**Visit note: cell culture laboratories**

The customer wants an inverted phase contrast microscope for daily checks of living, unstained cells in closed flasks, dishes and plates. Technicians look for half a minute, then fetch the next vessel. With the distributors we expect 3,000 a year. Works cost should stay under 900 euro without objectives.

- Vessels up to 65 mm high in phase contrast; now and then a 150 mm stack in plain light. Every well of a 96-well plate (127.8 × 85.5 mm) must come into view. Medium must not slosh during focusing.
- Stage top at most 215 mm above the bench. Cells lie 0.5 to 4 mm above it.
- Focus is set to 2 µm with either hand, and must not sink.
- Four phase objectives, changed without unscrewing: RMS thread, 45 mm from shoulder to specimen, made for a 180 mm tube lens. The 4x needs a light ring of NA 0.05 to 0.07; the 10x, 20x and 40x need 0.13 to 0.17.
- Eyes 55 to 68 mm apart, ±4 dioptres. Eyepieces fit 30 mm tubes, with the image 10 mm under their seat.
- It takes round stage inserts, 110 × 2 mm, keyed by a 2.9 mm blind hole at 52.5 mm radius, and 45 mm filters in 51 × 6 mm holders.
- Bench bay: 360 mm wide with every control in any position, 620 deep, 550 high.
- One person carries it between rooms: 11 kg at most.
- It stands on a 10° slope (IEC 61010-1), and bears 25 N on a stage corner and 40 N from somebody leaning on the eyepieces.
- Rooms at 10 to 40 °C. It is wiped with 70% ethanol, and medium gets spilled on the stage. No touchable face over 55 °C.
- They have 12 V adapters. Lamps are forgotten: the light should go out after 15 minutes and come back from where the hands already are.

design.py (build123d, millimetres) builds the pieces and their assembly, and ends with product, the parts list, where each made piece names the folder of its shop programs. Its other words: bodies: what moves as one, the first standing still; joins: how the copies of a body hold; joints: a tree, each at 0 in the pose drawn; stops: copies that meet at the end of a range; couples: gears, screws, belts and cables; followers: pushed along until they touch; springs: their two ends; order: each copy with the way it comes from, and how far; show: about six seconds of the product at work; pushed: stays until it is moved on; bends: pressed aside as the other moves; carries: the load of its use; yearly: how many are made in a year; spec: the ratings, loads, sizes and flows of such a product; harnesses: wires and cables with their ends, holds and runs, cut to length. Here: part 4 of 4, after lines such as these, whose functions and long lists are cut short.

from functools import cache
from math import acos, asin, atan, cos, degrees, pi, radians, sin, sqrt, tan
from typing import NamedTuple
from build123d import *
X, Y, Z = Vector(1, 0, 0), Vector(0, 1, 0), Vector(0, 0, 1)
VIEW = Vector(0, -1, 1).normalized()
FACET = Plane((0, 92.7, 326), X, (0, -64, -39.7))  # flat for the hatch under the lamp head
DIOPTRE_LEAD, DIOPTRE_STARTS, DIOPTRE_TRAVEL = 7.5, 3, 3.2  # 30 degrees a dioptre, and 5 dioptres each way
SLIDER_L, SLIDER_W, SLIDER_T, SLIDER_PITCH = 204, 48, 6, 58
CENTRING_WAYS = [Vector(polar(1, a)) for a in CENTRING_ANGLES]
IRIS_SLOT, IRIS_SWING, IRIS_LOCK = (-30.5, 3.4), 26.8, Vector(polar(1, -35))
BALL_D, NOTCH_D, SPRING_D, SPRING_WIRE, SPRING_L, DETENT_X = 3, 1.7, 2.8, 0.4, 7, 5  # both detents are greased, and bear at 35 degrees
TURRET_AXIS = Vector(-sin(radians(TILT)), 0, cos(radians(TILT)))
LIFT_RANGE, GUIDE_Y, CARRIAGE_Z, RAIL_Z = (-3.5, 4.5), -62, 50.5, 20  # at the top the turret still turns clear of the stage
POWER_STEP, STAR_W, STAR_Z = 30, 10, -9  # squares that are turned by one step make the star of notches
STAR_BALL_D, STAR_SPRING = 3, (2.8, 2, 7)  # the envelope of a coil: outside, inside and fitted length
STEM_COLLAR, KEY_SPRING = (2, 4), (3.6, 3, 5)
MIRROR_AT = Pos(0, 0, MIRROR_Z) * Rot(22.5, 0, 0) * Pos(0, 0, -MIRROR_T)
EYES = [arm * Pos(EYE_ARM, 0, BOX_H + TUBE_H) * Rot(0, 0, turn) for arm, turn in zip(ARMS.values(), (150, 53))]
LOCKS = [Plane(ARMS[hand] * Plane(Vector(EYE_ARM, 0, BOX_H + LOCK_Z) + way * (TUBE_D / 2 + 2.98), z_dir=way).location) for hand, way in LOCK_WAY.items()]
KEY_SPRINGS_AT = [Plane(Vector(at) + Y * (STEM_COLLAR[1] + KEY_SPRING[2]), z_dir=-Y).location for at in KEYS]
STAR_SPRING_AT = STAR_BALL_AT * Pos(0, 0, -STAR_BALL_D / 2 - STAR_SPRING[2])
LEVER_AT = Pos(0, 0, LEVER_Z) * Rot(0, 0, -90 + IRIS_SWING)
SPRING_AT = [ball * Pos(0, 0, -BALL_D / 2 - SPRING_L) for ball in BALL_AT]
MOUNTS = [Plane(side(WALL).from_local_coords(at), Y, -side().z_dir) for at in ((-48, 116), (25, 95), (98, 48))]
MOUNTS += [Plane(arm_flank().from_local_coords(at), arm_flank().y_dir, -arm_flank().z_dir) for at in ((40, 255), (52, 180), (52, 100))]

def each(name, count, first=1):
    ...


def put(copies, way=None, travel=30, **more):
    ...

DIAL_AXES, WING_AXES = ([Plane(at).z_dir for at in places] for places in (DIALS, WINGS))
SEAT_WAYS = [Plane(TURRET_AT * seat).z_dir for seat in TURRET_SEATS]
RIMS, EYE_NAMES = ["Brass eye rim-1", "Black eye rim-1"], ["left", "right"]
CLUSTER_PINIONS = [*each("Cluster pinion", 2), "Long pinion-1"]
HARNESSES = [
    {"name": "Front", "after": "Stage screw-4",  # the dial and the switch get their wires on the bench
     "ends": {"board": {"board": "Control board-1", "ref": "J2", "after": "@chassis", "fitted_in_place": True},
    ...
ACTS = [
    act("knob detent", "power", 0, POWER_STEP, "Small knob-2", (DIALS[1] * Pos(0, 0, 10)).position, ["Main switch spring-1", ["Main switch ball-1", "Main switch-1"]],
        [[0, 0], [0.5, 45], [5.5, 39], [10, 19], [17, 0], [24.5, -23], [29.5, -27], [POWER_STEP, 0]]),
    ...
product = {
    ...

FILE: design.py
    "springs": [{"copy": copy, "from": [seat, at.position], "to": [pushed, (at * Pos(0, 0, length)).position]} for copy, seat, pushed, at, length in [
        ("Detent spring-1", "lift", "turret ball", SPRING_AT[0], SPRING_L), ("Detent spring-2", "condenser", "slider ball", SPRING_AT[1], SPRING_L),
        ("Main switch spring-1", "power", "power ball", STAR_SPRING_AT, STAR_SPRING[2]),
        ("Key switch spring-1", "frame", "right key", KEY_SPRINGS_AT[0], KEY_SPRING[2]), ("Key switch spring-2", "frame", "left key", KEY_SPRINGS_AT[1], KEY_SPRING[2])]],
    "bends": [[f"Key switch dome-{k}", f"Key switch stem-{k}"] for k in (1, 2)],
    "harnesses": HARNESSES,
    "carries": [{"on": ["Stage-1"], "newtons": 30}],
    "spec": {
        "size": [217, 555, 494], "grams": 9550, "volts": 12, "watts": 5, "meets": ["ethanol"], "range_c": [10, 40],
        "mates": [["Turret-1", "RMS nosepiece"], ["Objective 10x-1", "RMS objective"]],
        "work": [{"drive": "coarse", "by": "finger", "out": "lift", "travel": LIFT_RANGE[1] - LIFT_RANGE[0]}],
        "loads": [{"on": "Neck-1", "newtons": 50, "way": [0, 0, -1]}, {"joint": "coarse", "newton_metres": 2},
                  {"on": "Handle-1", "newtons": 375, "way": [0, 0.55, 0.83], "at": [0, 129, 333]}],  # four times the weight, as it hangs
        "acts": ACTS,
    },
    "order": [
        put("Stand-1"), put("Right trim-1", WING_AXES[0]), put("Left trim-1", WING_AXES[1]), put("Tube lens-1", Z, 110),
        put("Spill guard-1", Z, 110), put("Cover glass-1", Z, 110), put(each("Plate dowel", 2), -Z), put(each("Neck dowel", 2), VIEW),
        *(put(f"Tie mount-{k}", path=[at.z_dir * 10, Z * -130 if k < 4 else Y * 70]) for k, at in enumerate(MOUNTS, 1)),
        put(["Potentiometer-1", "Potentiometer shaft-1"], path=[DIAL_AXES[0] * -22, Z * -140]), put("Panel nut-1", DIAL_AXES[0]), put("Small knob-1", DIAL_AXES[0]),
        put(["Main switch-1", "Main switch shaft-1", "Main switch ball-1", "Main switch spring-1"], path=[DIAL_AXES[1] * -22, Z * -140]), put("Panel nut-2", DIAL_AXES[1]), put("Small knob-2", DIAL_AXES[1]),
        {"group": "stage", "steps": [put("Stage-1"), put("Insert pin-1", Z), *(put([f"Key switch-{k}", f"Key switch stem-{k}", f"Key switch spring-{k}", f"Key switch dome-{k}"], -Z) for k in (1, 2)), put(each("Switch screw", 4), -Z), put(each("Light key", 2), -Y)]},
        put("@stage", path=[Z * 10, Y * -260]), put(each("Stage screw", 4), -Z, 190),
        {"group": "relay", "steps": [put("Relay tube-1"), put("Field lens-1", -VIEW), put("Relay lens-1", VIEW)]}, put("@relay", VIEW, 100), put("Relay lock ring-1", VIEW, 80),
        {"group": "head", "steps": [put("Lamp head-1"), put("Slide stop-1", -Z)]}, put("@head", Z), put(each("Head screw", 4), Z, 40),
        {"group": "sink", "steps": [put("Heat sink-1"), put("LED-1", -Z), put(each("LED screw", 2), -Z)]},
        {"group": "lamp", "steps": [put("Lamp tube-1"), put("Collector lens-1", Z, 50), put("Lamp lens ring-1", Z, 40), put("Diffuser-1", Z, 40)]},
        put("@lamp", Z), put(each("Lamp screw", 2), Z, 50), put("@sink", Z), put("Sink screw-1", X),
        {"group": "carrier", "steps": [put("Carrier-1"), put(each("Carriage dowel", 2), -X)]},
        {"group": "guide", "steps": [
            put("Guide post-1"), put("Stop pin-1", X), put(["Guide rail-1", "Guide carriage-1"], X), put(each("Rail screw", 3), -X), put("@carrier", X),
            put(each("Carriage screw", 4), X), put("Rack-1", X), put("Rack screw-1", X)]},
        {"group": "chassis", "steps": [
            put("Base plate-1"), put("@guide", Z), put(each("Post screw", 2), -Z), put(each("Tilt screw", 3), -Z), put("Mirror wedge-1", X, 60), put("Wedge screw-1", -Z), put("Mirror-1", Plane(MIRROR_AT).z_dir),
            put(each("Board spacer", 4), Z), put("Control board-1", Z), put(each("Board screw", 4), Z)]},
        put("@chassis", -Z, 130), put(each("Plate screw", 4), -Z), put(each("Foot", 4), -Z), put(each("Hole plug", 2, 3), -Z), put("Drip collar-1", path=[Z * 24, X * -110]),
        {"group": "gear plate", "steps": [put("Gear plate-1"), put("Lay pin-1", -X)]},
        *({"group": f"cluster {k}", "steps": [put(pinion), put(f"Cluster wheel-{k}", -X)]} for k, pinion in enumerate(CLUSTER_PINIONS, 1)),
        {"group": "coarse tube", "steps": [put("Coarse tube-1"), put("Drive arm-1", -X), put("Fine bush-1", -X), put("Fine bush-2", X)]},
        {"group": "fine shaft", "steps": [put("Fine shaft-1"), put("Input pinion-1", X, 200), put("@cluster 2", X, 200)]},
        {"group": "drive", "steps": [  # all gears are pressed on at the bench
            put("Pinion shaft-1"), put("Pinion-1", -X, 80), put("Bearing sleeve-1", -X, 40), put("Tension ring-1", -X), put("Ring screw-1", Y),
            *(put(copies, -X) for copies in ["Focus wave washer-1", "Thrust washer-1", "Friction washer-1", "@gear plate", "Friction washer-2", "Sleeve nut-1", "Output wheel-1", each("Arm spacer", 2)]),
            put("@coarse tube", -X, 190), put(each("Arm washer", 2), -X), put(each("Arm screw", 2), -X), put("@cluster 3", -X), put("@fine shaft", -X, 210), put("@cluster 1", -X)]},
        put("@drive", -X, 220), put("Bearing sleeve-2", X, 70), put("Rack screw-2", X, 140), put("Tension ring-2", X, 60), put("Ring screw-2", Y), put("Knob hub-1", X, 50), put("Hub screw-1", Y, 30),
        *(put(copies, way, 45) for k, way in ((1, -X), (2, X)) for copies in [
            f"Coarse knob-{k}", each("Knob screw", 3, 3 * k - 2), f"Fine washer-{2 * k - 1}", f"Fine wave washer-{k}", f"Fine washer-{2 * k}", f"Fine knob-{k}", f"Fine nut-{k}", f"Knob cap-{k}"]),
        put("Nosepiece plate-1", path=[Z * 8, X * -110]), put(each("Nose screw", 2), Z, 85), put("Detent spring-1", TURRET_AXIS, 80), put("Detent ball-1", TURRET_AXIS, 80),
        {"group": "turret", "steps": [put("Turret-1"), *(put([f"Bearing inner ring-{k}", f"Bearing outer ring-{k}"], TURRET_AXIS * way) for k, way in ((1, -1), (2, 1)))]},
        put("@turret", path=[TURRET_AXIS * 12.5, X * -110]), put("Turret wave washer-1", TURRET_AXIS, 60), put("Turret washer-1", TURRET_AXIS, 60), put("Turret screw-1", TURRET_AXIS, 70), put("Turret cap-1", TURRET_AXIS, 60),
        put("Objective 10x-1", Z, 55), *(put(f"Objective {power}-1", path=[SEAT_WAYS[k] * 5.5, X * -100]) for k, power in ((1, "20x"), (3, "4x"), (2, "40x"))),
        put("Neck-1", VIEW, 80), put(each("Tie screw", 2), VIEW, 165), put("Neck cap-1", VIEW), put(each("Hole plug", 2), VIEW),
        {"group": "flange", "steps": [put("Head flange-1"), put("Head lens-1", -VIEW)]}, put("@flange", VIEW), put(each("Flange screw", 3), VIEW),
        *(put(copies, VIEW, 70) for copies in [
            "Left housing-1", "Thrust washer-2", "Hinge wave washer-1", "Hinge screw-1", "Splitter prism-1", "Hinge plug-1", "Right housing-1", "Thrust washer-3", "Hinge wave washer-2", "Hinge screw-2", "Rhomboid prism-1",
            "Left eyepiece tube-1", "Right eyepiece tube-1", each("Lid screw", 4), "Spacing scale-1"]),
        put("Hatch-1", path=[FACET.z_dir * 3, X * 90]), put(each("Hatch screw", 3), path=[FACET.z_dir * 7, Y * -130]), put("Rear cover-1", Y, 80), put(each("Rear screw", 4), Y),
        put("Handle-1", Y, 70), put(each("Handle screw", 2), Z, 40), put("Lamp cover-1", Z, 80), put(each("Cover screw", 2), Z, 50),

        {"group": "slider", "steps": [
            put("Phase slider-1"), put(each("Stop ring", 2), Z), put(["Small phase stop-1", "Large phase stop-1"], Z), put(each("Plunger", 2), Y),
            *(put(copy, way) for copy, way in zip(each("Centring screw", 4), 2 * CENTRING_WAYS)), put(each("Stop screw", 4), Z)]},
        {"group": "condenser", "steps": [
            put("Condenser cone-1"), put("Condenser lens-1", -Z), put("Condenser lens ring-1", -Z), put("@slider", Z),
            put("Condenser body-1", Z), put(each("Cone screw", 4), Z, 60), put("Detent ball-2", Y), put("Detent spring-2", Y), put("Detent screw-1", Y),
            put(["Iris-1", "Iris ring-1"], Z, 45), put("Iris screw-1", IRIS_LOCK), put("Iris lever-1", Plane(LEVER_AT).x_dir), put("Condenser slide-1", Z), put(each("Body screw", 4), Z)]},
        put("@condenser", -Y, 100), put("Clamp screw-1", X),
        *(step for k in (1, 2) for step in [
            {"group": f"dioptre {k}", "steps": [put(f"Dioptre ring-{k}"), put(f"Eyepiece field lens-{k}", -VIEW), put(f"Eye lens-{k}", VIEW), put(RIMS[k - 1], VIEW)]},
            {"group": f"eyepiece {k}", "steps": [put(f"Eyepiece barrel-{k}"), put(f"@dioptre {k}", VIEW, 15, lead=DIOPTRE_LEAD, at=EYES[k - 1].position), put(f"Dioptre screw-{k}", Plane(EYES[k - 1]).x_dir)]},
            put(f"@eyepiece {k}", VIEW), put(f"Eyepiece screw-{k}", LOCKS[k - 1].z_dir, 10)]),
        put("Stage insert-1", Z, 20),
    ],
    "show": [
        {"move": {"power": POWER_STEP}, "seconds": 0.4}, {"light": True, "seconds": 0.3}, {"move": {"brightness": 200}, "seconds": 0.6}, {"move": {"coarse": -25}, "seconds": 0.9},
        {"move": {"turret": 90}, "seconds": 0.9}, {"move": {"slider": SLIDER_PITCH}, "seconds": 0.7}, {"move": {"spacing": 24, "binocular": -12}, "seconds": 0.6},
        {"move": {"coarse": 10}, "seconds": 0.8}, {"move": {"fine": 360}, "seconds": 1},
    ],
}
